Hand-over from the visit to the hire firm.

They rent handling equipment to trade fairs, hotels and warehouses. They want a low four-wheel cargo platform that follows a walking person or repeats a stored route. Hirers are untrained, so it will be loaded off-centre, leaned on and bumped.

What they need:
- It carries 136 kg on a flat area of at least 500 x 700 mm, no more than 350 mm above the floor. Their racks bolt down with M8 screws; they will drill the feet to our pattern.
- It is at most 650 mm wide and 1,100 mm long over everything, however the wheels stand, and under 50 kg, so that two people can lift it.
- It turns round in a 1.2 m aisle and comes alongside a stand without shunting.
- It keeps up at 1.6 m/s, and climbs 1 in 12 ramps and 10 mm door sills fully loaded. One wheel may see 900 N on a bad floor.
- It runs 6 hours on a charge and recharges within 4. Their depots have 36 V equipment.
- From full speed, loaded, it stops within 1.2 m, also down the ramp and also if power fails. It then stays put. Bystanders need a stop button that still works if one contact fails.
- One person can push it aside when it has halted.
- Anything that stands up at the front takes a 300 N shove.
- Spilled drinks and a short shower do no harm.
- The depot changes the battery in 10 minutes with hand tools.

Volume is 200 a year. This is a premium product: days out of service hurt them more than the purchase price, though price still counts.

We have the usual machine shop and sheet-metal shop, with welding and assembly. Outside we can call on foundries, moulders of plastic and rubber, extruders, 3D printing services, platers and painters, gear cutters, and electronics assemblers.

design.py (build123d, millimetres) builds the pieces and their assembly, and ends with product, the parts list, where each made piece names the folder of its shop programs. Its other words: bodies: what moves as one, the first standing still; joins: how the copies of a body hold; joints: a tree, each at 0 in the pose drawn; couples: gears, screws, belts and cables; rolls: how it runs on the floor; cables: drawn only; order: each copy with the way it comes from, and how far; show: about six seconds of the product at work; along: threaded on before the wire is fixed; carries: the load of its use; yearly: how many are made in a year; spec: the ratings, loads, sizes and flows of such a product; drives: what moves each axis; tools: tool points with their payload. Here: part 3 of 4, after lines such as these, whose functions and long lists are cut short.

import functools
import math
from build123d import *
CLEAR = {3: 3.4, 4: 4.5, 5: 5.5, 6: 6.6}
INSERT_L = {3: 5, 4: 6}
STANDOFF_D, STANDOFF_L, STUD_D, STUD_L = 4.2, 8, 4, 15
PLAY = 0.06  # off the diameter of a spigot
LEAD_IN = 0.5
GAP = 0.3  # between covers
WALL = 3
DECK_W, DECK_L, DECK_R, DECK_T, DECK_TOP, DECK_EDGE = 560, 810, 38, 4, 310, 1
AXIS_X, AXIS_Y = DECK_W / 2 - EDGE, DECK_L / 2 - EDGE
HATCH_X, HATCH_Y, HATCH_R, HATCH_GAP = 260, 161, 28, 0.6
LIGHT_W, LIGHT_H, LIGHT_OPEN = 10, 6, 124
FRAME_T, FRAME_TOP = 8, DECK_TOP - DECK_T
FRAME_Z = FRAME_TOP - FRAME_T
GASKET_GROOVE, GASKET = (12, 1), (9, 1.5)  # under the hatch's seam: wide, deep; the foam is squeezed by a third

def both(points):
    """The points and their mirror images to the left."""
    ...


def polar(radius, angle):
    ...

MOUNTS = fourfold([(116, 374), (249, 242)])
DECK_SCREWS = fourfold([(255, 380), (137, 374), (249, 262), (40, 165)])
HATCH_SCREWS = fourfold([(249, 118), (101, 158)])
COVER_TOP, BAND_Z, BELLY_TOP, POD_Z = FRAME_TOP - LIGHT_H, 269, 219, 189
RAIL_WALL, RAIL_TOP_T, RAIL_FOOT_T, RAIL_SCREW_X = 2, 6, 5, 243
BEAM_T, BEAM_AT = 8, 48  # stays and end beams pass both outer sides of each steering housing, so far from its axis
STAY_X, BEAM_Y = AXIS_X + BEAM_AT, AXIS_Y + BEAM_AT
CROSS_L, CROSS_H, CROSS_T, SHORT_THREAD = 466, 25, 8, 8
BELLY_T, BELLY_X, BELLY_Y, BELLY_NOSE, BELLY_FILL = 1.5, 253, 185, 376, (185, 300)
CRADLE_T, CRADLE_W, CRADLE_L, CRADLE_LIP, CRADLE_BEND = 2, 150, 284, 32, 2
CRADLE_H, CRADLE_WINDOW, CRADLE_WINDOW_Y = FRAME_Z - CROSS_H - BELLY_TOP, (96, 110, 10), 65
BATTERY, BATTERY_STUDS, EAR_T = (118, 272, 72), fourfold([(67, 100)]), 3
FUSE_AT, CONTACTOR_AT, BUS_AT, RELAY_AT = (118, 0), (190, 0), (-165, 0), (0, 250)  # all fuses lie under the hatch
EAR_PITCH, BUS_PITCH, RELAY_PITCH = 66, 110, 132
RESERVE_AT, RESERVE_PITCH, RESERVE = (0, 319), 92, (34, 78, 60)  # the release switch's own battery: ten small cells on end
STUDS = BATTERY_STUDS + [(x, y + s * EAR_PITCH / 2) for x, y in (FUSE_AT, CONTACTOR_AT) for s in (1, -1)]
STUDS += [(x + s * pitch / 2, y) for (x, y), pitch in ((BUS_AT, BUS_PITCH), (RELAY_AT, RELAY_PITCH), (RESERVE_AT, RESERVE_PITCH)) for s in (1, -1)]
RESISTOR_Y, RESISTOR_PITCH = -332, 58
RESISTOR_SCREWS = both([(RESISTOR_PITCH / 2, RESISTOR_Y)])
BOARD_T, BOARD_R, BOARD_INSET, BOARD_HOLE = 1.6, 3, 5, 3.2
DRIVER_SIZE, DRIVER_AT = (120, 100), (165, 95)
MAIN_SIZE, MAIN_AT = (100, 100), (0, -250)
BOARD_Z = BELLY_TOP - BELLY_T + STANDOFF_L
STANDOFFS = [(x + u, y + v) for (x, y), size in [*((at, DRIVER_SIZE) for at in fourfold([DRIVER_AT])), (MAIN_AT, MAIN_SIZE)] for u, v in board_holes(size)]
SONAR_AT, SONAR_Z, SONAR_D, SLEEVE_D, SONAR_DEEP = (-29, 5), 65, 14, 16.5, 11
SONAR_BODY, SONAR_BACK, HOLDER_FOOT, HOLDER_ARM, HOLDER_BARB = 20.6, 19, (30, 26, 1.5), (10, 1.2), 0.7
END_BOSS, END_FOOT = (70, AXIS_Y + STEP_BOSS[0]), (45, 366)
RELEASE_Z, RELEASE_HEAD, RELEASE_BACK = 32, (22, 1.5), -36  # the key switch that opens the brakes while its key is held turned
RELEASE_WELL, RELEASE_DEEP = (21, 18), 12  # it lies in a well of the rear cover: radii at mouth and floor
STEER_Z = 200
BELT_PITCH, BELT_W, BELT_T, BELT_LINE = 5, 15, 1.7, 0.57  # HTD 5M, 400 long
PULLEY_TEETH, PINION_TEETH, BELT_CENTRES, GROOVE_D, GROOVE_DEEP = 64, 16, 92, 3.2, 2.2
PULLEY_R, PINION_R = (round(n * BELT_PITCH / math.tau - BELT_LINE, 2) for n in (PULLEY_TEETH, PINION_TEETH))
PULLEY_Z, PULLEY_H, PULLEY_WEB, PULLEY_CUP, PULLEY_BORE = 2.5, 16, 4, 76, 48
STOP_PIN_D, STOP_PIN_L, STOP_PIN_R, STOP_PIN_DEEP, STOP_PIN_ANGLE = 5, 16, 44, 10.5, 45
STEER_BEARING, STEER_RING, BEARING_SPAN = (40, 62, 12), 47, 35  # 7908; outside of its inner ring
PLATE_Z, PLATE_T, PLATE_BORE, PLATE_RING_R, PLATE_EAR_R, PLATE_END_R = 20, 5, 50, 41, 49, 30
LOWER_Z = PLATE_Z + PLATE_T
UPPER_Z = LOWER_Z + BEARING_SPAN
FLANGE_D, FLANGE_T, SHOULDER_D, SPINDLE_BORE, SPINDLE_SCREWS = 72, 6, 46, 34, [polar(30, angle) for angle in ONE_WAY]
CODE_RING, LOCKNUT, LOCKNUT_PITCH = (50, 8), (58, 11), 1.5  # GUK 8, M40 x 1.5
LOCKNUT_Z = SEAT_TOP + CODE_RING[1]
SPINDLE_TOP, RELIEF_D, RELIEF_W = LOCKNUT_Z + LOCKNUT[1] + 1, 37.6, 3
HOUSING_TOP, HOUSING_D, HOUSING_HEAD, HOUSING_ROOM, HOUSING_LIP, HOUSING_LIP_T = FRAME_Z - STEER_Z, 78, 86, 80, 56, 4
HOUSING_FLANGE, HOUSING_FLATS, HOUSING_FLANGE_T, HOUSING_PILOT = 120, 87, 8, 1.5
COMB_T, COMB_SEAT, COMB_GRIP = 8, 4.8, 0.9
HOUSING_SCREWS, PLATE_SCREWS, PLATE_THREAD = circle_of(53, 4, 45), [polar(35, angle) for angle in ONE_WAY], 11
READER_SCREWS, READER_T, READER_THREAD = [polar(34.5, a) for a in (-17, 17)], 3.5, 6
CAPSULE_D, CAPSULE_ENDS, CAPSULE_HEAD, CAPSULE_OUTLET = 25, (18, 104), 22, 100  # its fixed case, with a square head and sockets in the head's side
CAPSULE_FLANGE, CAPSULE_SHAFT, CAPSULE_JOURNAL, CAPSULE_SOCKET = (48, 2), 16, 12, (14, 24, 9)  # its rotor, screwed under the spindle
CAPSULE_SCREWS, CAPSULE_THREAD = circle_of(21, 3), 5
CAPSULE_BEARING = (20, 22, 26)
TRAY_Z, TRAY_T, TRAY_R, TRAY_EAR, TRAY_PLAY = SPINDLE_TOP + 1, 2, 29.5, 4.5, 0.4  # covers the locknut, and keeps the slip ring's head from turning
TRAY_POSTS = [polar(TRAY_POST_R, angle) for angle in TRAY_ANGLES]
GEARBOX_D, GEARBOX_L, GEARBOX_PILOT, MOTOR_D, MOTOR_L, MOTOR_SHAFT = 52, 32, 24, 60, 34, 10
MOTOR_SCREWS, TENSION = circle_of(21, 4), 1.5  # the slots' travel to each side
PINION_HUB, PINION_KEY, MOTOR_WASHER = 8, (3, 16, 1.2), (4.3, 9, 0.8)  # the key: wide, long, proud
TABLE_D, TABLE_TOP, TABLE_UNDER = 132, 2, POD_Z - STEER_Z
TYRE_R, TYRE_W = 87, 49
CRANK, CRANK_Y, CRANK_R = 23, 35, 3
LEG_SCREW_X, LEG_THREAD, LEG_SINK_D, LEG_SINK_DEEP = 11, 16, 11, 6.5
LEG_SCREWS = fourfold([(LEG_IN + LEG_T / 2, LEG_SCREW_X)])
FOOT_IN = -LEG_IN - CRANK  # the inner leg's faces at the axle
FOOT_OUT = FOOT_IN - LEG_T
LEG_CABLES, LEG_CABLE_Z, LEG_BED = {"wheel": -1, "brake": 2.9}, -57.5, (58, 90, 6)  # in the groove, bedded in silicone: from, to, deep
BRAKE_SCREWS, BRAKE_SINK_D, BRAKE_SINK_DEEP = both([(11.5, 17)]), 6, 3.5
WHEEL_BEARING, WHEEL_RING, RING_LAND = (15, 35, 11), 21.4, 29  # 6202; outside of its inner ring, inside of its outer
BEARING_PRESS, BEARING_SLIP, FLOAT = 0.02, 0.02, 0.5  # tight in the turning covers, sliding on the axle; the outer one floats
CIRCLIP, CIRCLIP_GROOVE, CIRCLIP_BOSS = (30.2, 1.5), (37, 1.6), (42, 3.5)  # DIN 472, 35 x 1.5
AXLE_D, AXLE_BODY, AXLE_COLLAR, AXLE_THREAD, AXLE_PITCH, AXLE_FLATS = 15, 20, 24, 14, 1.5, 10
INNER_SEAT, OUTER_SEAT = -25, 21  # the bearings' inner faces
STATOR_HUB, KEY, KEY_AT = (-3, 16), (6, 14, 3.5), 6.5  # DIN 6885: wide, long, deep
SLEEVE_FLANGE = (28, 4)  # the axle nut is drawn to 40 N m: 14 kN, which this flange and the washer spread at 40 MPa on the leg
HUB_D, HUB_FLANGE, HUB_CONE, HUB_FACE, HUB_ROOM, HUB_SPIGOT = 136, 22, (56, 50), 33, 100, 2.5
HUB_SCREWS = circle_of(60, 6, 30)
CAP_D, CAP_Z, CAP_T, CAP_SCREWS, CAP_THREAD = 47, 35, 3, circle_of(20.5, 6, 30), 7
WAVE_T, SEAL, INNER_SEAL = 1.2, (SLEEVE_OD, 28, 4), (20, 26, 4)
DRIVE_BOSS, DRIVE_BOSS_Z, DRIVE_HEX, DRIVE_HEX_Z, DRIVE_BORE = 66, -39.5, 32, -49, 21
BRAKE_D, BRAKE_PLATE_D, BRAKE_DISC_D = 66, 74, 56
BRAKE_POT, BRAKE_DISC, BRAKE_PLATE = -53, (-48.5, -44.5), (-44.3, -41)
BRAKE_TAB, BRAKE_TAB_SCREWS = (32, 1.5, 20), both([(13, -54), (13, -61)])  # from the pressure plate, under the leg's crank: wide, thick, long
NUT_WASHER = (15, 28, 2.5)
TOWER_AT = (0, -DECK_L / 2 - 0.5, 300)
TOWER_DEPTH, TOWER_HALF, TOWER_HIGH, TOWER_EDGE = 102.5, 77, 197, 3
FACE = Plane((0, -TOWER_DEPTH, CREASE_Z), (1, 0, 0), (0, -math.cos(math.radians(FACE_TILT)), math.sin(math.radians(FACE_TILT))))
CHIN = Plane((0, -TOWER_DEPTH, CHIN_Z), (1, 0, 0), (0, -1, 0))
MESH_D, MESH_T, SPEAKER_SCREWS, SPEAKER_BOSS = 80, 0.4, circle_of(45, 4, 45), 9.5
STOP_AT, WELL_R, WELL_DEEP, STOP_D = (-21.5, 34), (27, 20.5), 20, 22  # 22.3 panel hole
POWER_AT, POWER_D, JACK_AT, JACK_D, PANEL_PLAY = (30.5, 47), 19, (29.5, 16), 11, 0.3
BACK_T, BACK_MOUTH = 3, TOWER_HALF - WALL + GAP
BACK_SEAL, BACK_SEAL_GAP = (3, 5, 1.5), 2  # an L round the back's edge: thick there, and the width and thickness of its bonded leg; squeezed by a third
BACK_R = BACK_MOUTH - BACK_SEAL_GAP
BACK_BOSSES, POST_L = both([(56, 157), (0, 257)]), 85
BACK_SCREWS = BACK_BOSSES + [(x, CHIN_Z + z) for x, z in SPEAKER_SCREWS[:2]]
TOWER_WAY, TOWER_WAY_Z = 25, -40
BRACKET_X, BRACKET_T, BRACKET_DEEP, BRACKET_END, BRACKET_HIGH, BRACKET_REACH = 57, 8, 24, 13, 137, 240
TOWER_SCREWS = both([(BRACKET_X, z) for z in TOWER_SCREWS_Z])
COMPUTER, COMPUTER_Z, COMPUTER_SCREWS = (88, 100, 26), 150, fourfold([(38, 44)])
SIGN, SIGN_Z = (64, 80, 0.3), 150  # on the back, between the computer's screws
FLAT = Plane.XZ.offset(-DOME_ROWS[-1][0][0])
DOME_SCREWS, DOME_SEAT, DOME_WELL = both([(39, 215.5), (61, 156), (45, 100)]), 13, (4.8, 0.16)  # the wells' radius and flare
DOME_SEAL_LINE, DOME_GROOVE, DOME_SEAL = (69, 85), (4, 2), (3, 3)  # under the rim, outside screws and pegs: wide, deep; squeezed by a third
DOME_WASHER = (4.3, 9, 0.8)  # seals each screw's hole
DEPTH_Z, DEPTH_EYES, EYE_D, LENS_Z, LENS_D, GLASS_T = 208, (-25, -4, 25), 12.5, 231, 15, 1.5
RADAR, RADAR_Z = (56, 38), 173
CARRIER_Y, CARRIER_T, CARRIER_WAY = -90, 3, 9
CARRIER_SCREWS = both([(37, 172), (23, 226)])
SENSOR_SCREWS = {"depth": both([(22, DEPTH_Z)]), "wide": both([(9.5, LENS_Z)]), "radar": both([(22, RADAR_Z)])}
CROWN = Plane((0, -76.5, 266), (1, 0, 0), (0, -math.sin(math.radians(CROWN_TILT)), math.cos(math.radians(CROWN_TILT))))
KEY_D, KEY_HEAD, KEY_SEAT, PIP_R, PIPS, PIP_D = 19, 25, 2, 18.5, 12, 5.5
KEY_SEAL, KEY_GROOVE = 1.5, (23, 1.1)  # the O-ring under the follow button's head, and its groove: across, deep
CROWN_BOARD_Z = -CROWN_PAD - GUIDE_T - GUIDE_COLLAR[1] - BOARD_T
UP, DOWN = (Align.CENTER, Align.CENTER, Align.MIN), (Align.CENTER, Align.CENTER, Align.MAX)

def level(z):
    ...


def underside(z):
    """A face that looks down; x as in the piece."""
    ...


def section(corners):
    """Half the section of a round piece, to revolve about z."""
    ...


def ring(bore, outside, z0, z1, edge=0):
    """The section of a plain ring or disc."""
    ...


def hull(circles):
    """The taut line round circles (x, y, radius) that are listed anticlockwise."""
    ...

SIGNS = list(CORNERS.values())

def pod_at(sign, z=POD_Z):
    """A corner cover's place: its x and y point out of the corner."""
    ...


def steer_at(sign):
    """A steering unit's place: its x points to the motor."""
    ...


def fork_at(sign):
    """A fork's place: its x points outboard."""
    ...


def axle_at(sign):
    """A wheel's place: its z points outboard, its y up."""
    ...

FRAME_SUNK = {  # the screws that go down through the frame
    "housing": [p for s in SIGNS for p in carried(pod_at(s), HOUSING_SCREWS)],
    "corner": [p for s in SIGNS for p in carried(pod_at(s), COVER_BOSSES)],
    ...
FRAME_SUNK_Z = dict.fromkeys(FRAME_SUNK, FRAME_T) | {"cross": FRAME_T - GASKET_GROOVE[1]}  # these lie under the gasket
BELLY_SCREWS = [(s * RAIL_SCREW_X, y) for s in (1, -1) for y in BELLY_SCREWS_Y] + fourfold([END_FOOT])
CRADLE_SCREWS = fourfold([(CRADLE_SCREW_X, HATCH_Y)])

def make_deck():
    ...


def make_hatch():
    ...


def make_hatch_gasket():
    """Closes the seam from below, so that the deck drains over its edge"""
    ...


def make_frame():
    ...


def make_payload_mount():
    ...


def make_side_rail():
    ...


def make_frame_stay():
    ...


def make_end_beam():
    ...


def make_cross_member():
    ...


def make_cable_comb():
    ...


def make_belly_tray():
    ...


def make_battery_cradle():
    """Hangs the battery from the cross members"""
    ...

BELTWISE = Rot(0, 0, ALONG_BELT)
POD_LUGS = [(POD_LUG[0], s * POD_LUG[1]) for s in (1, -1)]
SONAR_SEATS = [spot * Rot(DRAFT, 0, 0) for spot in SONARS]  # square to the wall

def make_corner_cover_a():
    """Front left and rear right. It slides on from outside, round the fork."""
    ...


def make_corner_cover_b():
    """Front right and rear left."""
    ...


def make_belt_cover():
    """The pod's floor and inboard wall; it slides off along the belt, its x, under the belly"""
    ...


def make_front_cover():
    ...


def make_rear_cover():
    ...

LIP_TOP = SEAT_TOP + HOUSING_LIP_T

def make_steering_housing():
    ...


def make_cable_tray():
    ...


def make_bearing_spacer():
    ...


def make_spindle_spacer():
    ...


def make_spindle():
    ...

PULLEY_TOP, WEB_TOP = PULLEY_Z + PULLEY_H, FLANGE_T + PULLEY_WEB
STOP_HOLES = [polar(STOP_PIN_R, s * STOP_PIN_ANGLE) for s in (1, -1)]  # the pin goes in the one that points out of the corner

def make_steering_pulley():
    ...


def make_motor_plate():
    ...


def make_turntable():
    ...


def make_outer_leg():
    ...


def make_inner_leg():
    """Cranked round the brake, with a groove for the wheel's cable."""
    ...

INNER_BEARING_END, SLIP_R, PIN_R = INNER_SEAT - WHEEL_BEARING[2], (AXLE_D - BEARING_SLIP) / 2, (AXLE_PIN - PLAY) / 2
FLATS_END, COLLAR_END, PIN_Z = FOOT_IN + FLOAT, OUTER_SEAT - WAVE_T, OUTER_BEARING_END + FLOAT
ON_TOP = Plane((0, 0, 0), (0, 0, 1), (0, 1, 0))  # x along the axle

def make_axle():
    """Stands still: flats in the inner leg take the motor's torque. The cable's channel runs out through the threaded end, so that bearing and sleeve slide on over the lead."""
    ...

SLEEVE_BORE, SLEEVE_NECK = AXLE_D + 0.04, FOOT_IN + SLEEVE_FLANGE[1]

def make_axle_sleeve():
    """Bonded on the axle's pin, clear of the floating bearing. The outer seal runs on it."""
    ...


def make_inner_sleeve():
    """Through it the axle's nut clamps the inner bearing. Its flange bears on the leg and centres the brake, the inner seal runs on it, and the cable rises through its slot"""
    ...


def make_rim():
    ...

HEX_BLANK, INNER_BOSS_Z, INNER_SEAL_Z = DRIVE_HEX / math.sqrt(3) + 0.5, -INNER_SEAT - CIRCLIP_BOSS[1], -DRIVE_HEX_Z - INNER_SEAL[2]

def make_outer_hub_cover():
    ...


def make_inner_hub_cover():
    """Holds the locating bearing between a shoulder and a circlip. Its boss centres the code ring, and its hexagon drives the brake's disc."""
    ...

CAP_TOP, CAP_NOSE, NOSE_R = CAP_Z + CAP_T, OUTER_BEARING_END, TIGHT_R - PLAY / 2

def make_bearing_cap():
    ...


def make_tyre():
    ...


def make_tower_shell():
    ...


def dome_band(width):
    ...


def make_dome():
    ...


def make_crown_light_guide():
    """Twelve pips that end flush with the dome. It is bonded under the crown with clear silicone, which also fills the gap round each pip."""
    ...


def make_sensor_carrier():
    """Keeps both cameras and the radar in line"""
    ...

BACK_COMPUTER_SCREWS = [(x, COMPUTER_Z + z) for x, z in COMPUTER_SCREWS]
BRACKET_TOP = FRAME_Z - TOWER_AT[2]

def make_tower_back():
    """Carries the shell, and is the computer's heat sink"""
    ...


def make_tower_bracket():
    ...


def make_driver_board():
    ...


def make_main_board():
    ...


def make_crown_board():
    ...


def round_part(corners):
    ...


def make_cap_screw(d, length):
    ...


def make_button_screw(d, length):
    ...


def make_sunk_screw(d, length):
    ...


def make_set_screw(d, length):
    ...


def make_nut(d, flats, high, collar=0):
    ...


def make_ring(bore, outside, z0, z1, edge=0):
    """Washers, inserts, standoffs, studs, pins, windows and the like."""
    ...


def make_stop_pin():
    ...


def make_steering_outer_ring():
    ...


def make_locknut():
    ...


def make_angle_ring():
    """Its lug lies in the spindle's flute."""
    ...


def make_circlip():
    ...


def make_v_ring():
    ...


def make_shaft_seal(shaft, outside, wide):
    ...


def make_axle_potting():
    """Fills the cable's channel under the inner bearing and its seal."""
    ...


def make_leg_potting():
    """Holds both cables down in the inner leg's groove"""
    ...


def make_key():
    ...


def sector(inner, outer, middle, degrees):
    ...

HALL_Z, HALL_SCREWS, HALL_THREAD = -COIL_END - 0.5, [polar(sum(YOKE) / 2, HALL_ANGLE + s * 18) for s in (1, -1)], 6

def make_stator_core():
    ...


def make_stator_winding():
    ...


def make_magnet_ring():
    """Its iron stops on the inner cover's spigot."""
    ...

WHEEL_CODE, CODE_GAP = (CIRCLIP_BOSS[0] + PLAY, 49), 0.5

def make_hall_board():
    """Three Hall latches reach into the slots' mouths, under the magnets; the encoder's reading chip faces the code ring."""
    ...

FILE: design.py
def make_brake_body():
    """Coil pot, armature, dust ring and pressure plate with its tab, held by posts and screws. The two screws in its back draw the armature off the disc by hand."""
    r, disc, bore, lugs = BRAKE_D / 2, BRAKE_DISC_D / 2 + 1, HEX_BLANK + 1, BRAKE_PLATE_D / 2 - 1.5
    through, register, floor = INNER_SEAL[0] / 2 + 1, SLEEVE_FLANGE[0] / 2 + PLAY, SLEEVE_NECK + FLOAT
    with BuildPart() as brake:
        revolve(section([
            (through, floor), (register, floor), (register, FOOT_IN, 0.3), (r, FOOT_IN, 1), (r, BRAKE_POT - 1), (r - 1, BRAKE_POT - 1), (r - 1, BRAKE_POT), (r, BRAKE_POT), (r, BRAKE_DISC[0] - 0.5), (r - 2, BRAKE_DISC[0] - 0.5),
            (r - 2, BRAKE_PLATE[0]), (BRAKE_PLATE_D / 2, BRAKE_PLATE[0], 0.3), (BRAKE_PLATE_D / 2, BRAKE_PLATE[1], 0.3), (bore, BRAKE_PLATE[1]), (bore, BRAKE_PLATE[0]),
            (disc, BRAKE_PLATE[0]), (disc, BRAKE_DISC[0] - 0.2), (bore, BRAKE_DISC[0] - 0.2), (bore, BRAKE_POT), (through, BRAKE_POT),
        ]), Axis.Z)
        with Locations((0, 0, BRAKE_POT)), PolarLocations(r, 3, 30):
            Cylinder(3, BRAKE_PLATE[0] - BRAKE_POT + 1, align=UP)
        with Locations((0, 0, BRAKE_PLATE[0])), PolarLocations(lugs, 6):
            Cylinder(3.5, BRAKE_PLATE[1] - BRAKE_PLATE[0], align=UP)
            add(make_cap_screw(3, 2), rotation=(180, 0, 0))
        with Locations((0, r + GAP, BRAKE_PLATE[0])):
            Box(*BRAKE_TAB, align=(Align.CENTER, Align.MIN, Align.MAX))
        with Locations(Plane.XZ.offset(-r - GAP)), Locations(*BRAKE_TAB_SCREWS):
            add(make_button_screw(3, 1))
        with Locations((0, 0, FOOT_IN)), Locations(*both([polar(r - 6, -40)])):
            add(make_cap_screw(3, 8), rotation=(180, 0, 0))
        with Locations(underside(FOOT_IN)), Locations(*((x, -y) for x, y in BRAKE_SCREWS)):
            Hole(3 / 2, 8)
    return brake.part


def make_brake_disc():
    with BuildPart() as disc:
        with BuildSketch(level(BRAKE_DISC[0])):
            Circle(BRAKE_DISC_D / 2)
            RegularPolygon(DRIVE_HEX / 2 + 0.1, 6, major_radius=False, mode=Mode.SUBTRACT)
        extrude(amount=BRAKE_DISC[1] - BRAKE_DISC[0])
    return disc.part


def make_gearmotor():
    top, r = GEARBOX_L + MOTOR_L, MOTOR_D / 2
    with BuildPart() as case:
        revolve(section([
            (MOTOR_SHAFT / 2, -2), (GEARBOX_PILOT / 2, -2, LEAD_IN), (GEARBOX_PILOT / 2, 0), (GEARBOX_D / 2, 0, LEAD_IN), (GEARBOX_D / 2, GEARBOX_L), (r, GEARBOX_L, 1),
            (r, GEARBOX_L + 8), (r - 1, GEARBOX_L + 8), (r - 1, GEARBOX_L + 10), (r, GEARBOX_L + 10), (r, top, 2), (0, top), (0, 12), (MOTOR_SHAFT / 2, 12),
        ]), Axis.Z)
        with Locations(underside(0)), Locations(*MOTOR_SCREWS):
            Hole(4 / 2, 9)
    return case.part


PINION_LOW, SHAFT_FLAT = PULLEY_Z - 1 - PINION_HUB, MOTOR_SHAFT / 2 - 1
SET_SCREW_Z = PINION_LOW + PINION_HUB / 2


def make_gearmotor_shaft():
    with BuildPart() as shaft:
        revolve(section(ring(0, MOTOR_SHAFT, PINION_LOW - LOWER_Z, 12, LEAD_IN)), Axis.Z)
        with Locations((SHAFT_FLAT, 0, PULLEY_TOP - LOWER_Z)):
            Box(MOTOR_SHAFT, MOTOR_SHAFT, LOWER_Z + PINION_HUB, align=(Align.MIN, Align.CENTER, Align.MAX), mode=Mode.SUBTRACT)
        wide, long, proud = PINION_KEY
        with Locations((0, 0, PULLEY_TOP - LOWER_Z - 2)):
            Box(MOTOR_SHAFT / 2 + proud, wide, long, align=(Align.MAX, Align.CENTER, Align.MAX))
    return shaft.part


def make_pinion():
    hub = SHAFT_FLAT + 5
    with BuildPart() as pinion:
        with BuildSketch(level(PULLEY_Z)):
            Circle(PINION_R)
            with PolarLocations(PINION_R - GROOVE_DEEP + GROOVE_D / 2, PINION_TEETH):
                Circle(GROOVE_D / 2, mode=Mode.SUBTRACT)
        extrude(amount=PULLEY_H)
        with Locations((0, 0, PULLEY_Z - 1), (0, 0, PULLEY_TOP)):
            Cylinder(PINION_R + 2, 1, align=UP)
        with Locations((0, 0, PINION_LOW)):
            Cylinder(hub, PINION_HUB, align=UP)
        Hole(MOTOR_SHAFT / 2)
        Box(MOTOR_SHAFT / 2 + PINION_KEY[2] + 0.2, PINION_KEY[0], 4 * PULLEY_H, align=(Align.MAX, Align.CENTER, Align.CENTER), mode=Mode.SUBTRACT)
        with Locations(Plane((hub, 0, SET_SCREW_Z), z_dir=(1, 0, 0))):
            Hole(4 / 2, hub)
    return pinion.part


def make_belt():
    lean = math.degrees(math.acos((PULLEY_R - PINION_R) / BELT_CENTRES))
    span = BELT_CENTRES * math.sin(math.radians(lean))
    with BuildPart() as belt:
        with BuildSketch():
            add(hull([(0, 0, PULLEY_R + BELT_T), (BELT_CENTRES, 0, PINION_R + BELT_T)]))
            add(hull([(0, 0, PULLEY_R), (BELT_CENTRES, 0, PINION_R)]), mode=Mode.SUBTRACT)
            for s in (1, -1):  # the teeth are drawn on the free spans only
                with Locations(Rot(0, 0, s * lean)), Locations(*((PULLEY_R - 0.5, -s * along) for along in range(20, int(span) - 9, BELT_PITCH))):
                    Circle(GROOVE_D / 2 - 0.1)
        extrude(amount=BELT_W)
    return belt.part


def make_angle_reader():
    with BuildPart() as reader:
        extrude(sector(CODE_RING[0] / 2 + 0.5, HOUSING_ROOM / 2 - 1, 0, 52), READER_T)
        with Locations(*READER_SCREWS):
            Hole(CLEAR[3] / 2)
    return reader.part


def make_slip_ring_case():
    foot, top = CAPSULE_ENDS
    with BuildPart() as case:
        revolve(section(ring(0, CAPSULE_D, foot, top, LEAD_IN)), Axis.Z)
        with BuildSketch(level(SPINDLE_TOP)):
            Circle(CAPSULE_D)
            Rectangle(CAPSULE_HEAD, CAPSULE_HEAD, mode=Mode.SUBTRACT)
        extrude(amount=top - SPINDLE_TOP, mode=Mode.SUBTRACT)
        with Locations(underside(foot)):
            Hole(CAPSULE_SHAFT / 2, CAPSULE_JOURNAL)
        revolve(section(ring(0, *CAPSULE_BEARING)), Axis.Z, mode=Mode.SUBTRACT)
    return case.part


def make_slip_ring_rotor():
    """Its spigot lies in the spindle's bore, and its sockets face the turntable's cable channel."""
    (across, thick), spigot, shaft, top = CAPSULE_FLANGE, SPINDLE_BORE / 2 - PLAY, CAPSULE_SHAFT / 2, CAPSULE_ENDS[0] + CAPSULE_JOURNAL
    with BuildPart() as rotor:
        revolve(section([(0, -thick), (across / 2, -thick), (across / 2, 0), (spigot, 0), (spigot, thick, LEAD_IN), (shaft, thick), (shaft, top), (0, top)]), Axis.Z)
        revolve(section(ring(0, *CAPSULE_BEARING)), Axis.Z)
        with Locations(*CAPSULE_SCREWS):
            Hole(CLEAR[3] / 2)
        with Locations(level(-thick)):
            Box(*CAPSULE_SOCKET, align=DOWN)
    return rotor.part


# ================================================================ bought: electrics
def make_edge_light():
    with BuildPart() as light:
        with BuildSketch():
            RectangleRounded(DECK_W, DECK_L, DECK_R)
            RectangleRounded(DECK_W - 2 * LIGHT_W, DECK_L - 2 * LIGHT_W, DECK_R - LIGHT_W, mode=Mode.SUBTRACT)
            with Locations((0, -DECK_L / 2)):
                Rectangle(LIGHT_OPEN, 4 * LIGHT_W, mode=Mode.SUBTRACT)
        extrude(amount=LIGHT_H)
    return light.part

def make_sonar():
    return round_part([(0, -SONAR_BACK), (SONAR_BODY / 2, -SONAR_BACK), (SONAR_BODY / 2, -SONAR_DEEP, 0.8), (SONAR_D / 2, -SONAR_DEEP), (SONAR_D / 2, 0, 0.4), (0, 0)])


def make_sonar_holder():
    """Its foot is bonded behind the wall, and its two hooks back the sonar."""
    (wide, thick), inside = HOLDER_ARM, SONAR_BODY / 2 + GAP
    tip, end = SONAR_BODY / 2 - HOLDER_BARB, -SONAR_BACK - 3
    with BuildPart() as holder:
        with BuildSketch(level(-WALL)):
            RectangleRounded(*HOLDER_FOOT[:2], 4)
            Circle(inside, mode=Mode.SUBTRACT)
        extrude(amount=-HOLDER_FOOT[2])
        hook = [(inside, -WALL), (inside, -SONAR_BACK), (tip, -SONAR_BACK), (tip, -SONAR_BACK - 1), (inside, end), (inside + thick, end), (inside + thick, -WALL)]
        revolve(section(hook), Axis.Z)
        with Locations(*((0, s * (wide / 2 + inside), -WALL - HOLDER_FOOT[2]) for s in (1, -1))):
            Box(4 * inside, 2 * inside, SONAR_BACK, align=DOWN, mode=Mode.SUBTRACT)
    return holder.part


def make_sonar_sleeve():
    bore, outside = SONAR_D / 2 - 0.15, SLEEVE_D / 2 + 0.15
    return round_part([(bore, -SONAR_DEEP), (outside + 2, -SONAR_DEEP), (outside + 2, -WALL), (outside, -WALL), (outside, -0.6), (bore, -0.6)])


def make_battery():
    with BuildPart() as battery:
        Box(*BATTERY, align=UP)
        fillet(battery.edges().filter_by(Axis.Z), 8)
        chamfer(battery.edges().group_by(Axis.Z)[-1], 3)
        with Locations(*((0, y) for x, y in BATTERY_STUDS if x > 0)):
            Box(CRADLE_W - 2, 24, EAR_T, align=UP)
        with Locations(*BATTERY_STUDS):
            Hole(5 / 2)
        with Locations((BATTERY[0] / 2, 0, BATTERY[2] - 17)):  # keyed socket
            Box(16, 44, 14)
    return battery.part


def footed(size, pitch=EAR_PITCH):
    """A case on a foot with two stud holes."""
    with BuildPart() as case:
        Box(*size, align=UP)
        fillet(case.edges().filter_by(Axis.Z), min(size) / 6)
        Box(min(size[0], 24), pitch + 12, EAR_T, align=UP)
        with Locations((0, pitch / 2), (0, -pitch / 2)):
            Hole(5 / 2)
    return case.part


FUSE, FUSE_HOLDER, CONTACTOR, RESISTOR, BUS, RELAY = (9, 29, 22), (22, 48, 26), (44, 44, 44), (57, 46, 22), (34, 96, 26), (98, 120, 22.5)
FUSE_DEEP, FUSE_GRIP, POST_Y, POST_D, BUS_POSTS = 10, 0.04, 11, 10, (16, 15)


def make_fuse_holder():
    with BuildPart() as holder:
        add(footed(FUSE_HOLDER))
        with Locations((0, 0, FUSE_HOLDER[2] - FUSE_DEEP)):
            Box(FUSE[0] - FUSE_GRIP, *FUSE[1:], align=UP, mode=Mode.SUBTRACT)
    return holder.part


def make_fuse():
    with BuildPart() as fuse:
        Box(*FUSE, align=UP)
        chamfer(fuse.edges().group_by(Axis.Z)[-1], 1)
    return fuse.part


def make_contactor():
    with BuildPart() as contactor:
        add(footed(CONTACTOR))
        with Locations(*((0, y, CONTACTOR[2]) for y in (-POST_Y, POST_Y))):
            Cylinder(POST_D / 2, POST_D, align=UP)
    return contactor.part


def make_brake_resistor():
    return footed(RESISTOR, RESISTOR_PITCH)


def make_safety_relay():
    return footed(RELAY, RELAY_PITCH)


def make_release_battery():
    return footed(RESERVE, RESERVE_PITCH)


def make_bus_bar():
    with BuildPart() as bar:
        add(footed(BUS, BUS_PITCH))
        with Locations((0, 0, BUS[2])), GridLocations(*BUS_POSTS, 2, 6):
            Cylinder(4, 3, align=UP)
    return bar.part


def make_grommet():
    bore, seat, lip = TOWER_WAY / 2 - 2.5, TOWER_WAY / 2, TOWER_WAY / 2 + 1.5
    return round_part([(bore, -2, LEAD_IN), (seat - 1, -2), (lip, 0), (seat, 0), (seat, BACK_T), (lip + 1, BACK_T), (lip + 1, BACK_T + 2, LEAD_IN), (bore, BACK_T + 2, LEAD_IN)])


def make_dome_seal():
    with BuildPart() as seal:
        extrude(dome_band(DOME_SEAL[0]), DOME_SEAL[1])
    return seal.part


def make_back_seal():
    """Runs over the back from under the deck on one side to the other; its ramp leads the shell on. The tower's foot stays open, to drain and breathe."""
    (thick, wide, leg), foot = BACK_SEAL, BRACKET_TOP + LEAD_IN
    with BuildPart() as seal:
        with BuildLine() as edge:
            Line((BACK_R, foot), (BACK_R, TOWER_HIGH))
            CenterArc((0, TOWER_HIGH), BACK_R, 0, 180)
            Line((-BACK_R, TOWER_HIGH), (-BACK_R, foot))
        with BuildSketch(Plane.XZ.offset(-foot)):
            with Locations((BACK_R, 0)):
                Polygon((-wide, -leg), (LEAD_IN, -leg), (thick, thick - LEAD_IN - leg), (thick, BACK_T), (0, BACK_T), (0, 0), (-wide, 0), align=None)
        sweep(path=edge.wire())
    return seal.part


def make_tower_sign():
    """Forbids leaning on the tower when the deck is empty"""
    with BuildPart() as sign:
        with BuildSketch():
            RectangleRounded(*SIGN[:2], 4)
        extrude(amount=SIGN[2])
    return sign.part


def make_o_ring(bore, cord):
    with BuildPart() as seal:
        Torus((bore + cord) / 2, cord / 2)
    return seal.part


LEGEND_T, STOP_NECK, STOP_KNOB, STOP_BACK, PANEL_THREAD = 0.8, 11, (25, 35), -32, 13
POWER_HEAD, POWER_BACK, JACK_HEAD, JACK_BACK, KEY_BACK, KEYWAY = (25, 3.5), -26, (15, 2.5), -18, -20, (2, 7, 15)


def make_stop_switch():
    return round_part([
        (0, STOP_BACK), (STOP_D / 2 - 1, STOP_BACK), (STOP_D / 2 - 1, -PANEL_THREAD), (STOP_D / 2, -PANEL_THREAD), (STOP_D / 2, LEGEND_T),
        (STOP_D / 2 + 2, LEGEND_T), (STOP_D / 2 + 2, STOP_NECK - 4, 1), (6, STOP_NECK - 4), (6, 0), (0, 0),
    ])


def make_stop_knob():
    r, top = STOP_KNOB[0] / 2, STOP_KNOB[1]
    with BuildPart() as knob:
        revolve(section([(0, 0), (6, 0), (6, STOP_NECK), (r + 1, STOP_NECK), (r, top), (0, top)]), Axis.Z)
        fillet(knob.edges().group_by(Axis.Z)[-1], 2.5)
    return knob.part


def make_panel_part(d, head, back, z=0):
    """A button or socket: a head on a threaded barrel."""
    return round_part([(0, back), (d / 2, back, LEAD_IN), (d / 2, z), (head[0] / 2, z), (head[0] / 2, z + head[1], 0.8), (0, z + head[1])])


def make_release_switch():
    """Its key stays with the keeper, and springs back when let go."""
    with BuildPart() as switch:
        add(make_panel_part(POWER_D, RELEASE_HEAD, RELEASE_BACK))
        with Locations(level(RELEASE_HEAD[1])):
            Box(*KEYWAY, align=DOWN, mode=Mode.SUBTRACT)
    return switch.part


def make_charge_socket():
    with BuildPart() as socket:
        add(make_panel_part(JACK_D, JACK_HEAD, JACK_BACK))
        revolve(section(ring(2.5, 6, -9, JACK_HEAD[1])), Axis.Z, mode=Mode.SUBTRACT)
    return socket.part


SPEAKER_LUG, SPEAKER_BACK = MESH_T - SPEAKER_BOSS, -32


def make_speaker():
    r = MESH_D / 2
    with BuildPart() as speaker:
        revolve(section([(0, SPEAKER_BACK), (19, SPEAKER_BACK, 1), (19, -20), (r - 4, SPEAKER_LUG - 2), (r, SPEAKER_LUG - 2), (r, 0), (r - 2, 0), (r - 5, -3), (10, -14), (0, -10)]), Axis.Z)
        with Locations((0, 0, SPEAKER_LUG)):
            with PolarLocations(r + 2, 4, 45):
                Box(12, 7, 2, align=DOWN)
            with Locations(*SPEAKER_SCREWS):
                Hole(CLEAR[3] / 2, 3)
    return speaker.part


def make_post(length):
    with BuildPart() as post:
        with BuildSketch():
            RegularPolygon(5.5 / 2, 6, major_radius=False)
        extrude(amount=length)
        Cylinder(3 / 2, 6, align=DOWN)
        with Locations(level(length)):
            Hole(3 / 2, 8)
    return post.part


def make_computer():
    with BuildPart() as computer:
        Box(*COMPUTER, align=UP)
        fillet(computer.edges().filter_by(Axis.Z), 5)
        with Locations(underside(0)), Locations(*COMPUTER_SCREWS):
            Hole(3 / 2, 8)
    return computer.part


def sensor(size, use, lenses=(), lens=(0, 0)):
    """A module that is screwed to the carrier from behind."""
    with BuildPart() as module:
        Box(*size, align=UP)
        for x in lenses:
            with Locations((x, 0)):
                Cylinder(lens[0] / 2, lens[1], align=UP)
        with Locations(underside(0)), Locations(*((x, 0) for x, _ in SENSOR_SCREWS[use])):
            Hole(3 / 2, 6)
    return module.part


def make_depth_camera():
    return sensor((71, 14, 11), "depth", DEPTH_EYES, (9, 15))


def make_wide_camera():
    return sensor((26, 18, 7), "wide", (0,), (12, 15.5))


def make_radar():
    return sensor((*RADAR, 12), "radar")


# ================================================================ assembly
TOWER = Pos(*TOWER_AT)
FLIP = Rot(180, 0, 0)
BACK = TOWER * Plane((0, -BACK_T, 0), (-1, 0, 0), (0, 1, 0)).location  # z to the rear
CARRIER = TOWER * Plane.XZ.offset(-CARRIER_Y).location  # z to the front, as on the next five, but mostly up on the crown
ON_FACE, ON_CHIN, ON_FLAT, ON_CROWN = (TOWER * plane.location for plane in (FACE, CHIN, FLAT, CROWN))
IN_WELL = ON_FACE * Pos(*STOP_AT, -WELL_DEEP)
ON_EDGE = Plane.YZ.location  # a plate that stands along the robot
ENDS = [Pos(0, -DECK_L / 2, BELLY_TOP) * Rot(0, 0, 180), Pos(0, DECK_L / 2, BELLY_TOP)]
DRIVERS = [Pos(sx * DRIVER_AT[0], sy * DRIVER_AT[1], BOARD_Z) * Rot(0, 0, 90 - 90 * sy) for sx, sy in SIGNS]
PODS, STEERS, FORKS, AXLES = ([place(sign) for sign in SIGNS] for place in (pod_at, steer_at, fork_at, axle_at))
MOTORS = [steer * Pos(BELT_CENTRES, 0, 0) for steer in STEERS]
UNDER_BELLY, NOTCH_Z = BELLY_TOP - BELLY_T, FRAME_Z - HOUSING_FLANGE_T
ACROSS = Plane.XZ.location  # a plate that stands across the robot
ON_REAR = ENDS[1] * Plane((0, -RELEASE_DEEP, RELEASE_Z), z_dir=(0, 1, 0)).location


def at(points, z, down=False):
    """Places at these points and this height, upright or upside down."""
    return [Pos(x, y, z) * (FLIP if down else Location()) for x, y in points]


def on(places, spots):
    return [place * spot for place in places for spot in spots]


if __name__ == "__main__":
    sunk_m3x8, sunk_m3x10, sunk_m4x10, sunk_m4x14 = make_sunk_screw(3, 8), make_sunk_screw(3, 10), make_sunk_screw(4, 10), make_sunk_screw(4, 14)
    button_m3x6, button_m3x8, button_m4x8 = make_button_screw(3, 6), make_button_screw(3, 8), make_button_screw(4, 8)
    insert_m3, insert_m4 = (make_ring(d, d + 1, -INSERT_L[d], 0) for d in (3, 4))
    panel_nut = make_nut(POWER_D, 22, 3)

    def copies(piece, places):
        return [place * piece for place in places]

    assembly = Compound(children=[
        Pos(0, 0, FRAME_Z) * make_frame(),  # Frame-1
        Pos(0, 0, FRAME_TOP) * make_deck(),  # Deck-1
        Pos(0, 0, FRAME_TOP) * make_hatch(),  # Hatch-1
        Pos(0, 0, FRAME_TOP - GASKET_GROOVE[1]) * make_hatch_gasket(),  # Hatch gasket-1
        Pos(0, 0, COVER_TOP) * make_edge_light(),  # Edge light-1
        *copies(make_payload_mount(), at(MOUNTS, FRAME_Z)),  # Payload mount
        *copies(sunk_m4x10, at(DECK_SCREWS, DECK_TOP)),  # Deck screw
        *copies(sunk_m4x10, at(HATCH_SCREWS, DECK_TOP)),  # Hatch screw
        *copies(make_side_rail(), [Rot(0, 0, turn) * Pos(RAIL_SCREW_X, 0, BELLY_TOP) for turn in (0, 180)]),  # Side rail
        *copies(make_cross_member(), at([(0, -HATCH_Y), (0, HATCH_Y)], FRAME_Z - CROSS_H / 2)),  # Cross member
        *copies(make_frame_stay(), [Pos(sx * STAY_X, 0, FRAME_Z) * Rot(0, 0, 90 - 90 * sy) * ON_EDGE * Pos(0, 0, -BEAM_T / 2) for sx, sy in SIGNS]),  # Frame stay
        *copies(make_end_beam(), [Pos(0, s * BEAM_Y + BEAM_T / 2, FRAME_Z) * ACROSS for s in (-1, 1)]),  # End beam
        *copies(make_sunk_screw(4, 20), at(FRAME_SUNK["stay"], FRAME_TOP)),  # Stay screw
        *copies(sunk_m4x14, at(FRAME_SUNK["prop"], FRAME_TOP)),  # Prop screw
        *copies(make_cable_comb(), [Pos(sx * AXIS_X, sy * (AXIS_Y - (HOUSING_ROOM + COMB_T) / 2), NOTCH_Z) * Rot(0, 0, 90 - 90 * sx) * ACROSS * Pos(0, 0, -COMB_T / 2) for sx, sy in SIGNS]),  # Cable comb
        *copies(sunk_m4x14, at(FRAME_SUNK["rail"], FRAME_TOP) + at(FRAME_SUNK["cross"], FRAME_Z + FRAME_SUNK_Z["cross"])),  # Frame screw
        Pos(0, 0, BELLY_TOP) * make_battery_cradle(),  # Battery cradle-1
        *copies(button_m4x8, at(CRADLE_SCREWS, BELLY_TOP + CRADLE_H - CRADLE_T, True)),  # Cradle screw
        Pos(0, 0, UNDER_BELLY) * make_belly_tray(),  # Belly tray-1
        *copies(button_m4x8, at(BELLY_SCREWS, UNDER_BELLY, True)),  # Belly screw

        *copies(make_ring(0, STUD_D, 0, STUD_L), at(STUDS, UNDER_BELLY)),  # Stud
        *copies(make_nut(4, 7, 3.2, 1.8), at(BATTERY_STUDS, BELLY_TOP + CRADLE_T + EAR_T) + at(STUDS[len(BATTERY_STUDS):], BELLY_TOP + EAR_T)),  # Stud nut
        *copies(make_ring(3, STANDOFF_D, 0, STANDOFF_L), at(STANDOFFS, UNDER_BELLY)),  # Standoff
        *copies(button_m3x6, at(STANDOFFS, BOARD_Z + BOARD_T)),  # Board screw
        *copies(make_driver_board(), DRIVERS),  # Driver board
        Pos(*MAIN_AT, BOARD_Z) * make_main_board(),  # Main board-1
        Pos(0, 0, BELLY_TOP + CRADLE_T) * make_battery(),  # Battery-1
        Pos(*FUSE_AT, BELLY_TOP) * make_fuse_holder(),  # Fuse holder-1
        Pos(*FUSE_AT, BELLY_TOP + FUSE_HOLDER[2] - FUSE_DEEP) * make_fuse(),  # Fuse-1
        Pos(*CONTACTOR_AT, BELLY_TOP) * make_contactor(),  # Contactor-1
        Pos(0, RESISTOR_Y, FRAME_Z) * FLIP * Rot(0, 0, 90) * make_brake_resistor(),  # Brake resistor-1
        *copies(button_m4x8, at(RESISTOR_SCREWS, FRAME_Z - EAR_T, True)),  # Resistor screw
        Pos(*RELAY_AT, BELLY_TOP) * Rot(0, 0, 90) * make_safety_relay(),  # Safety relay-1
        Pos(*RESERVE_AT, BELLY_TOP) * Rot(0, 0, 90) * make_release_battery(),  # Release battery-1
        Pos(*BUS_AT, BELLY_TOP) * Rot(0, 0, 90) * make_bus_bar(),  # Bus bar-1

        *copies(make_corner_cover_a(), PODS[1::2]),  # Corner cover A
        *copies(make_corner_cover_b(), PODS[0::2]),  # Corner cover B
        *copies(make_belt_cover(), on(PODS, [BELTWISE])),  # Belt cover
        ENDS[0] * make_front_cover(),  # Front cover-1
        ENDS[1] * make_rear_cover(),  # Rear cover-1
        ON_REAR * make_release_switch(),  # Release switch-1
        *copies(insert_m4, at(FRAME_SUNK["corner"] + FRAME_SUNK["end"], FRAME_Z)),  # Cover insert
        *copies(sunk_m4x14, at(FRAME_SUNK["corner"] + FRAME_SUNK["end"], FRAME_TOP)),  # Cover screw
        *copies(insert_m4, at([(x, s * y) for s in (-1, 1) for x, y in both([END_FOOT])], BELLY_TOP, True)),  # Foot insert
        *copies(insert_m3, on([pod * BELTWISE for pod in PODS], at(POD_LUGS, WALL, True))),  # Belt cover insert
        *copies(sunk_m3x8, on([pod * BELTWISE for pod in PODS], at(POD_LUGS, 0, True))),  # Belt cover screw
        *copies(make_sonar(), on(PODS, SONAR_SEATS)),  # Sonar
        *copies(make_sonar_sleeve(), on(PODS, SONAR_SEATS)),  # Sonar sleeve
        *copies(make_sonar_holder(), on(PODS, SONAR_SEATS)),  # Sonar holder

        *copies(make_steering_housing(), STEERS),  # Steering housing
        *copies(make_sunk_screw(6, 16), at(FRAME_SUNK["housing"], FRAME_TOP)),  # Housing screw
        *copies(make_steering_outer_ring(), on(STEERS, [Pos(0, 0, LOWER_Z), Pos(0, 0, UPPER_Z)])),  # Steering bearing outer ring
        *copies(make_ring(STEER_BEARING[0], STEER_RING, 0, STEER_BEARING[2], GAP), on(FORKS, [Pos(0, 0, LOWER_Z), Pos(0, 0, UPPER_Z)])),  # Steering bearing inner ring
        *copies(make_bearing_spacer(), on(STEERS, [Pos(0, 0, LOWER_Z + STEER_BEARING[2])])),  # Bearing spacer
        *copies(make_spindle_spacer(), on(FORKS, [Pos(0, 0, LOWER_Z + STEER_BEARING[2])])),  # Spindle spacer
        *copies(make_motor_plate(), on(STEERS, [Pos(0, 0, PLATE_Z)])),  # Motor plate
        *copies(sunk_m4x14, on(STEERS, at(PLATE_SCREWS, PLATE_Z, True))),  # Plate screw
        *copies(make_gearmotor(), on(MOTORS, [Pos(0, 0, LOWER_Z)])),  # Steering gearmotor
        *copies(make_gearmotor_shaft(), on(MOTORS, [Pos(0, 0, LOWER_Z)])),  # Gearmotor shaft
        *copies(make_ring(*MOTOR_WASHER[:2], 0, MOTOR_WASHER[2]), on(MOTORS, at(MOTOR_SCREWS, PLATE_Z, True))),  # Gearmotor washer
        *copies(make_cap_screw(4, 12), on(MOTORS, at(MOTOR_SCREWS, PLATE_Z - MOTOR_WASHER[2], True))),  # Gearmotor screw
        *copies(make_pinion(), MOTORS),  # Motor pulley
        *copies(make_set_screw(4, 5), on(MOTORS, [Pos(SHAFT_FLAT + 5, 0, SET_SCREW_Z) * Rot(0, 90, 0)])),  # Set screw
        *copies(make_belt(), on(STEERS, [Pos(0, 0, PULLEY_Z + (PULLEY_H - BELT_W) / 2)])),  # Belt
        *copies(make_angle_reader(), on(STEERS, [Pos(0, 0, LIP_TOP)])),  # Angle reader
        *copies(make_cap_screw(3, 8), on(STEERS, at(READER_SCREWS, LIP_TOP + READER_T))),  # Reader screw
        *copies(make_slip_ring_case(), [pod_at(sign, STEER_Z) for sign in SIGNS]),  # Slip ring case
        *copies(make_post(TRAY_Z - LIP_TOP), on(STEERS, at(TRAY_POSTS, LIP_TOP))),  # Tray post
        *copies(make_cable_tray(), on(STEERS, [Pos(0, 0, TRAY_Z)])),  # Cable tray
        *copies(button_m3x6, on(STEERS, at(TRAY_POSTS, TRAY_Z + TRAY_T))),  # Tray screw

        *copies(make_spindle(), FORKS),  # Spindle
        *copies(make_slip_ring_rotor(), FORKS),  # Slip ring rotor
        *copies(button_m3x6, on(FORKS, at(CAPSULE_SCREWS, -CAPSULE_FLANGE[1], True))),  # Slip ring screw
        *copies(make_angle_ring(), FORKS),  # Angle ring
        *copies(make_locknut(), on(FORKS, [Pos(0, 0, LOCKNUT_Z)])),  # Locknut
        *copies(make_v_ring(), on(FORKS, [Pos(0, 0, PLATE_Z)])),  # V-ring
        *copies(make_steering_pulley(), FORKS),  # Steering pulley
        *copies(make_stop_pin(), [fork * Pos(*STOP_HOLES[sx != sy], PULLEY_TOP - STOP_PIN_DEEP) for fork, (sx, sy) in zip(FORKS, SIGNS)]),  # Stop pin
        *copies(make_button_screw(5, 20), on(FORKS, at(SPINDLE_SCREWS, WEB_TOP))),  # Spindle screw
        *copies(make_turntable(), FORKS),  # Turntable
        *copies(make_cap_screw(6, 20), on(FORKS, at(LEG_SCREWS, TABLE_TOP - LEG_SINK_DEEP))),  # Leg screw
        *copies(make_outer_leg(), AXLES),  # Outer leg
        *copies(make_inner_leg(), AXLES),  # Inner leg
        *copies(make_leg_potting(), AXLES),  # Leg potting

        *copies(make_axle(), AXLES),  # Axle
        *copies(make_axle_potting(), AXLES),  # Axle potting
        *copies(make_axle_sleeve(), AXLES),  # Axle sleeve
        *copies(make_inner_sleeve(), AXLES),  # Inner sleeve
        *copies(make_ring(*NUT_WASHER[:2], 0, NUT_WASHER[2]), on(AXLES, at([(0, 0)], FOOT_OUT, True))),  # Axle washer
        *copies(make_nut(AXLE_THREAD, 21, 12.8, 4.2), on(AXLES, at([(0, 0)], FOOT_OUT - NUT_WASHER[2], True))),  # Axle nut
        *copies(make_key(), on(AXLES, [ON_TOP.location * Pos(KEY_AT, 0, AXLE_BODY / 2 - KEY[2])])),  # Stator key
        *copies(make_stator_core(), AXLES),  # Stator core
        *copies(make_stator_winding(), AXLES),  # Stator winding
        *copies(make_hall_board(), AXLES),  # Hall board
        *copies(button_m3x6, on(AXLES, at(HALL_SCREWS, HALL_Z - BOARD_T, True))),  # Hall screw
        *copies(make_brake_body(), AXLES),  # Brake
        *copies(make_brake_disc(), AXLES),  # Brake disc
        *copies(make_cap_screw(3, 14), on(AXLES, at(BRAKE_SCREWS, FOOT_OUT + BRAKE_SINK_DEEP, True))),  # Brake screw
        *copies(make_ring(AXLE_D, WHEEL_RING, 0, WHEEL_BEARING[2]), on(AXLES, [Pos(0, 0, INNER_BEARING_END), Pos(0, 0, OUTER_SEAT)])),  # Wheel bearing inner ring
        *copies(make_ring(WHEEL_RING, WHEEL_BEARING[1], 0, WHEEL_BEARING[2]), on(AXLES, [Pos(0, 0, INNER_BEARING_END), Pos(0, 0, OUTER_SEAT)])),  # Wheel bearing outer ring
        *copies(make_rim(), AXLES),  # Rim
        *copies(make_magnet_ring(), AXLES),  # Magnet ring
        *copies(make_tyre(), AXLES),  # Tyre
        *copies(make_outer_hub_cover(), AXLES),  # Outer hub cover
        *copies(make_inner_hub_cover(), on(AXLES, [Rot(0, 180, 0)])),  # Inner hub cover
        *copies(make_circlip(), on(AXLES, [Pos(0, 0, INNER_SEAT)])),  # Circlip
        *copies(make_shaft_seal(*INNER_SEAL), on(AXLES, at([(0, 0)], -INNER_SEAL_Z, True))),  # Inner seal
        *copies(make_ring(*WHEEL_CODE, 0, CIRCLIP_BOSS[1]), on(AXLES, [Pos(0, 0, INNER_SEAT)])),  # Wheel code ring
        *copies(sunk_m3x10, on(AXLES, at(HUB_SCREWS, -HUB_FLANGE, True) + at(HUB_SCREWS, HUB_FLANGE))),  # Hub screw
        *copies(make_ring(AXLE_D + 0.5, 21, 0, WAVE_T), on(AXLES, [Pos(0, 0, COLLAR_END)])),  # Wave washer
        *copies(make_bearing_cap(), AXLES),  # Bearing cap
        *copies(make_shaft_seal(*SEAL), on(AXLES, [Pos(0, 0, CAP_TOP - SEAL[2])])),  # Shaft seal
        *copies(make_cap_screw(3, 8), on(AXLES, at(CAP_SCREWS, CAP_TOP))),  # Cap screw

        *copies(make_tower_bracket(), [TOWER * Pos(s * BRACKET_X - BRACKET_T / 2, 0) * ON_EDGE for s in (1, -1)]),  # Tower bracket
        *copies(sunk_m4x14, at(FRAME_SUNK["bracket"], FRAME_TOP)),  # Bracket screw
        BACK * make_tower_back(),  # Tower back-1
        BACK * make_back_seal(),  # Back seal-1
        *copies(sunk_m4x10, on([BACK], at(TOWER_SCREWS, BACK_T))),  # Tower screw
        BACK * Pos(0, TOWER_WAY_Z) * make_grommet(),  # Grommet-1
        BACK * Pos(0, SIGN_Z, BACK_T) * make_tower_sign(),  # Tower sign-1
        *copies(sunk_m3x8, on([BACK], at(BACK_SCREWS, BACK_T))),  # Back screw
        *copies(insert_m3, on([BACK], at(BACK_BOSSES, 0))),  # Back insert
        BACK * Pos(0, COMPUTER_Z) * FLIP * make_computer(),  # Computer-1
        *copies(sunk_m3x8, on([BACK], at(BACK_COMPUTER_SCREWS, BACK_T))),  # Computer screw
        TOWER * make_tower_shell(),  # Tower shell-1
        ON_CHIN * make_ring(0, MESH_D, -WALL - MESH_T, -WALL),  # Speaker mesh-1
        ON_CHIN * Pos(0, 0, -WALL - MESH_T) * make_speaker(),  # Speaker-1
        *copies(insert_m3, on([ON_CHIN], at(SPEAKER_SCREWS, -WALL - SPEAKER_BOSS, True))),  # Speaker insert
        *copies(make_post(POST_L), on([ON_CHIN], at(SPEAKER_SCREWS[:2], -WALL - SPEAKER_BOSS - 2, True))),  # Back post
        *copies(button_m3x6, on([ON_CHIN], at(SPEAKER_SCREWS[2:], -WALL - SPEAKER_BOSS - 2, True))),  # Speaker screw
        IN_WELL * make_ring(STOP_D + PANEL_PLAY, 2 * WELL_R[1] - 1, 0, LEGEND_T),  # Stop legend-1
        IN_WELL * make_stop_switch(),  # Stop switch-1
        IN_WELL * make_stop_knob(),  # Stop knob-1
        IN_WELL * Pos(0, 0, -WALL) * FLIP * make_nut(STOP_D, 27, 5),  # Stop nut-1
        ON_FACE * Pos(*POWER_AT) * make_panel_part(POWER_D, POWER_HEAD, POWER_BACK),  # Power button-1
        ON_FACE * Pos(*JACK_AT) * make_charge_socket(),  # Charge socket-1
        ON_FACE * Pos(*JACK_AT, -WALL) * FLIP * make_nut(JACK_D, 14, 2.5),  # Socket nut-1
        *copies(panel_nut, [ON_FACE * Pos(*POWER_AT, -WALL) * FLIP, ON_CROWN * Pos(0, 0, CROWN_BOARD_Z) * FLIP, ON_REAR * Pos(0, 0, -WALL) * FLIP]),  # Button nut
        TOWER * make_dome(),  # Dome-1
        *copies(insert_m4, on([ON_FACE], at(DOME_SCREWS, 0))),  # Dome insert
        ON_FACE * Pos(0, 0, DOME_GROOVE[1] - DOME_SEAL[1]) * make_dome_seal(),  # Dome seal-1
        *copies(make_ring(*DOME_WASHER[:2], 0, DOME_WASHER[2]), on([ON_FACE], at(DOME_SCREWS, DOME_SEAT))),  # Dome washer
        *copies(make_cap_screw(4, 20), on([ON_FACE], at(DOME_SCREWS, DOME_SEAT + DOME_WASHER[2]))),  # Dome screw
        *copies(make_ring(0, EYE_D, 0, GLASS_T), on([ON_FLAT], at([(x, DEPTH_Z) for x in DEPTH_EYES], -GLASS_T - GAP))),  # Depth window
        ON_FLAT * Pos(0, LENS_Z, -GLASS_T - GAP) * make_ring(0, LENS_D, 0, GLASS_T),  # Camera window-1

        ON_CROWN * make_crown_light_guide(),  # Crown light guide-1
        ON_CROWN * Pos(0, 0, CROWN_BOARD_Z) * make_crown_board(),  # Crown board-1
        ON_CROWN * make_panel_part(KEY_D, (KEY_HEAD, KEY_SEAT), KEY_BACK, -KEY_SEAT),  # Follow button-1
        ON_CROWN * Pos(0, 0, -KEY_SEAT - KEY_GROOVE[1] / 2) * make_o_ring(KEY_D, KEY_SEAL),  # Button seal-1
        CARRIER * Pos(0, 0, -CARRIER_T) * make_sensor_carrier(),  # Sensor carrier-1
        *copies(insert_m3, on([CARRIER], at(CARRIER_SCREWS, 0, True))),  # Carrier insert
        *copies(button_m3x8, on([CARRIER], at(CARRIER_SCREWS, -CARRIER_T, True))),  # Carrier screw
        CARRIER * Pos(0, DEPTH_Z) * make_depth_camera(),  # Depth camera-1
        CARRIER * Pos(0, LENS_Z) * make_wide_camera(),  # Wide camera-1
        CARRIER * Pos(0, RADAR_Z) * make_radar(),  # Radar-1
        *copies(button_m3x8, on([CARRIER], at(sum(SENSOR_SCREWS.values(), []), -CARRIER_T, True))),  # Sensor screw
    ])


# ================================================================ cables
def lead(d, colour, *runs):
    """A cable along a row of corners, bent at three diameters. A run is a body, a place and points there."""
    corners = [(body, (place * Pos(*point)).position) for body, place, *points in runs for point in points]
    ways = [(b - a).normalized() for (_, a), (_, b) in zip(corners, corners[1:])]
    through = [(*corners[0], ways[0])]
    for (body, corner), before, after in zip(corners[1:], ways, ways[1:]):
        back = 3.05 * d * math.tan(math.radians(before.get_angle(after)) / 2)
        through += [(body, corner - before * back, before), (body, corner + after * back, after)]
    through.append((*corners[-1], ways[-1]))
    through = [p for p, last in zip(through, [None, *through]) if not last or (p[1] - last[1]).length > 1]
    return {"d": d, "finish": f"{colour} rubber", "through": [[body, [round(v, 2) for v in point], [round(v, 3) for v in heading]] for body, point, heading in through]}


def fixed(*points):
    return ("chassis", Location(), *points)


def plug(board, spot, height, top=BOARD_T):
    """Down from this height into an upright plug."""
    x, y, z = (board * Pos(*spot, top)).position
    return fixed((x, y, height), (x, y, z))


MAIN = Pos(*MAIN_AT, BOARD_Z)
UNDER_CROSS, IN_COMB, IN_CHANNEL, BAY_MOUTH = 260, NOTCH_Z + COMB_SEAT, STEER_Z - TYRE_R - 5.1, 192  # three heights and a y along the way
LEG_RUN = [(FOOT_OUT + 3.5, CRANK_Y - 0.5), (LEG_CABLE_Z, CRANK_Y + 8), (LEG_CABLE_Z, IN_CHANNEL), (-CAPSULE_SOCKET[0] / 2, IN_CHANNEL)]  # along the axle, and up
TRAY_RUN = [(-CAPSULE_HEAD / 2, STEER_Z + CAPSULE_OUTLET), (-27, STEER_Z + CAPSULE_OUTLET), (-35.5, IN_COMB)]  # from the slip ring's head, over the tray and down to the comb
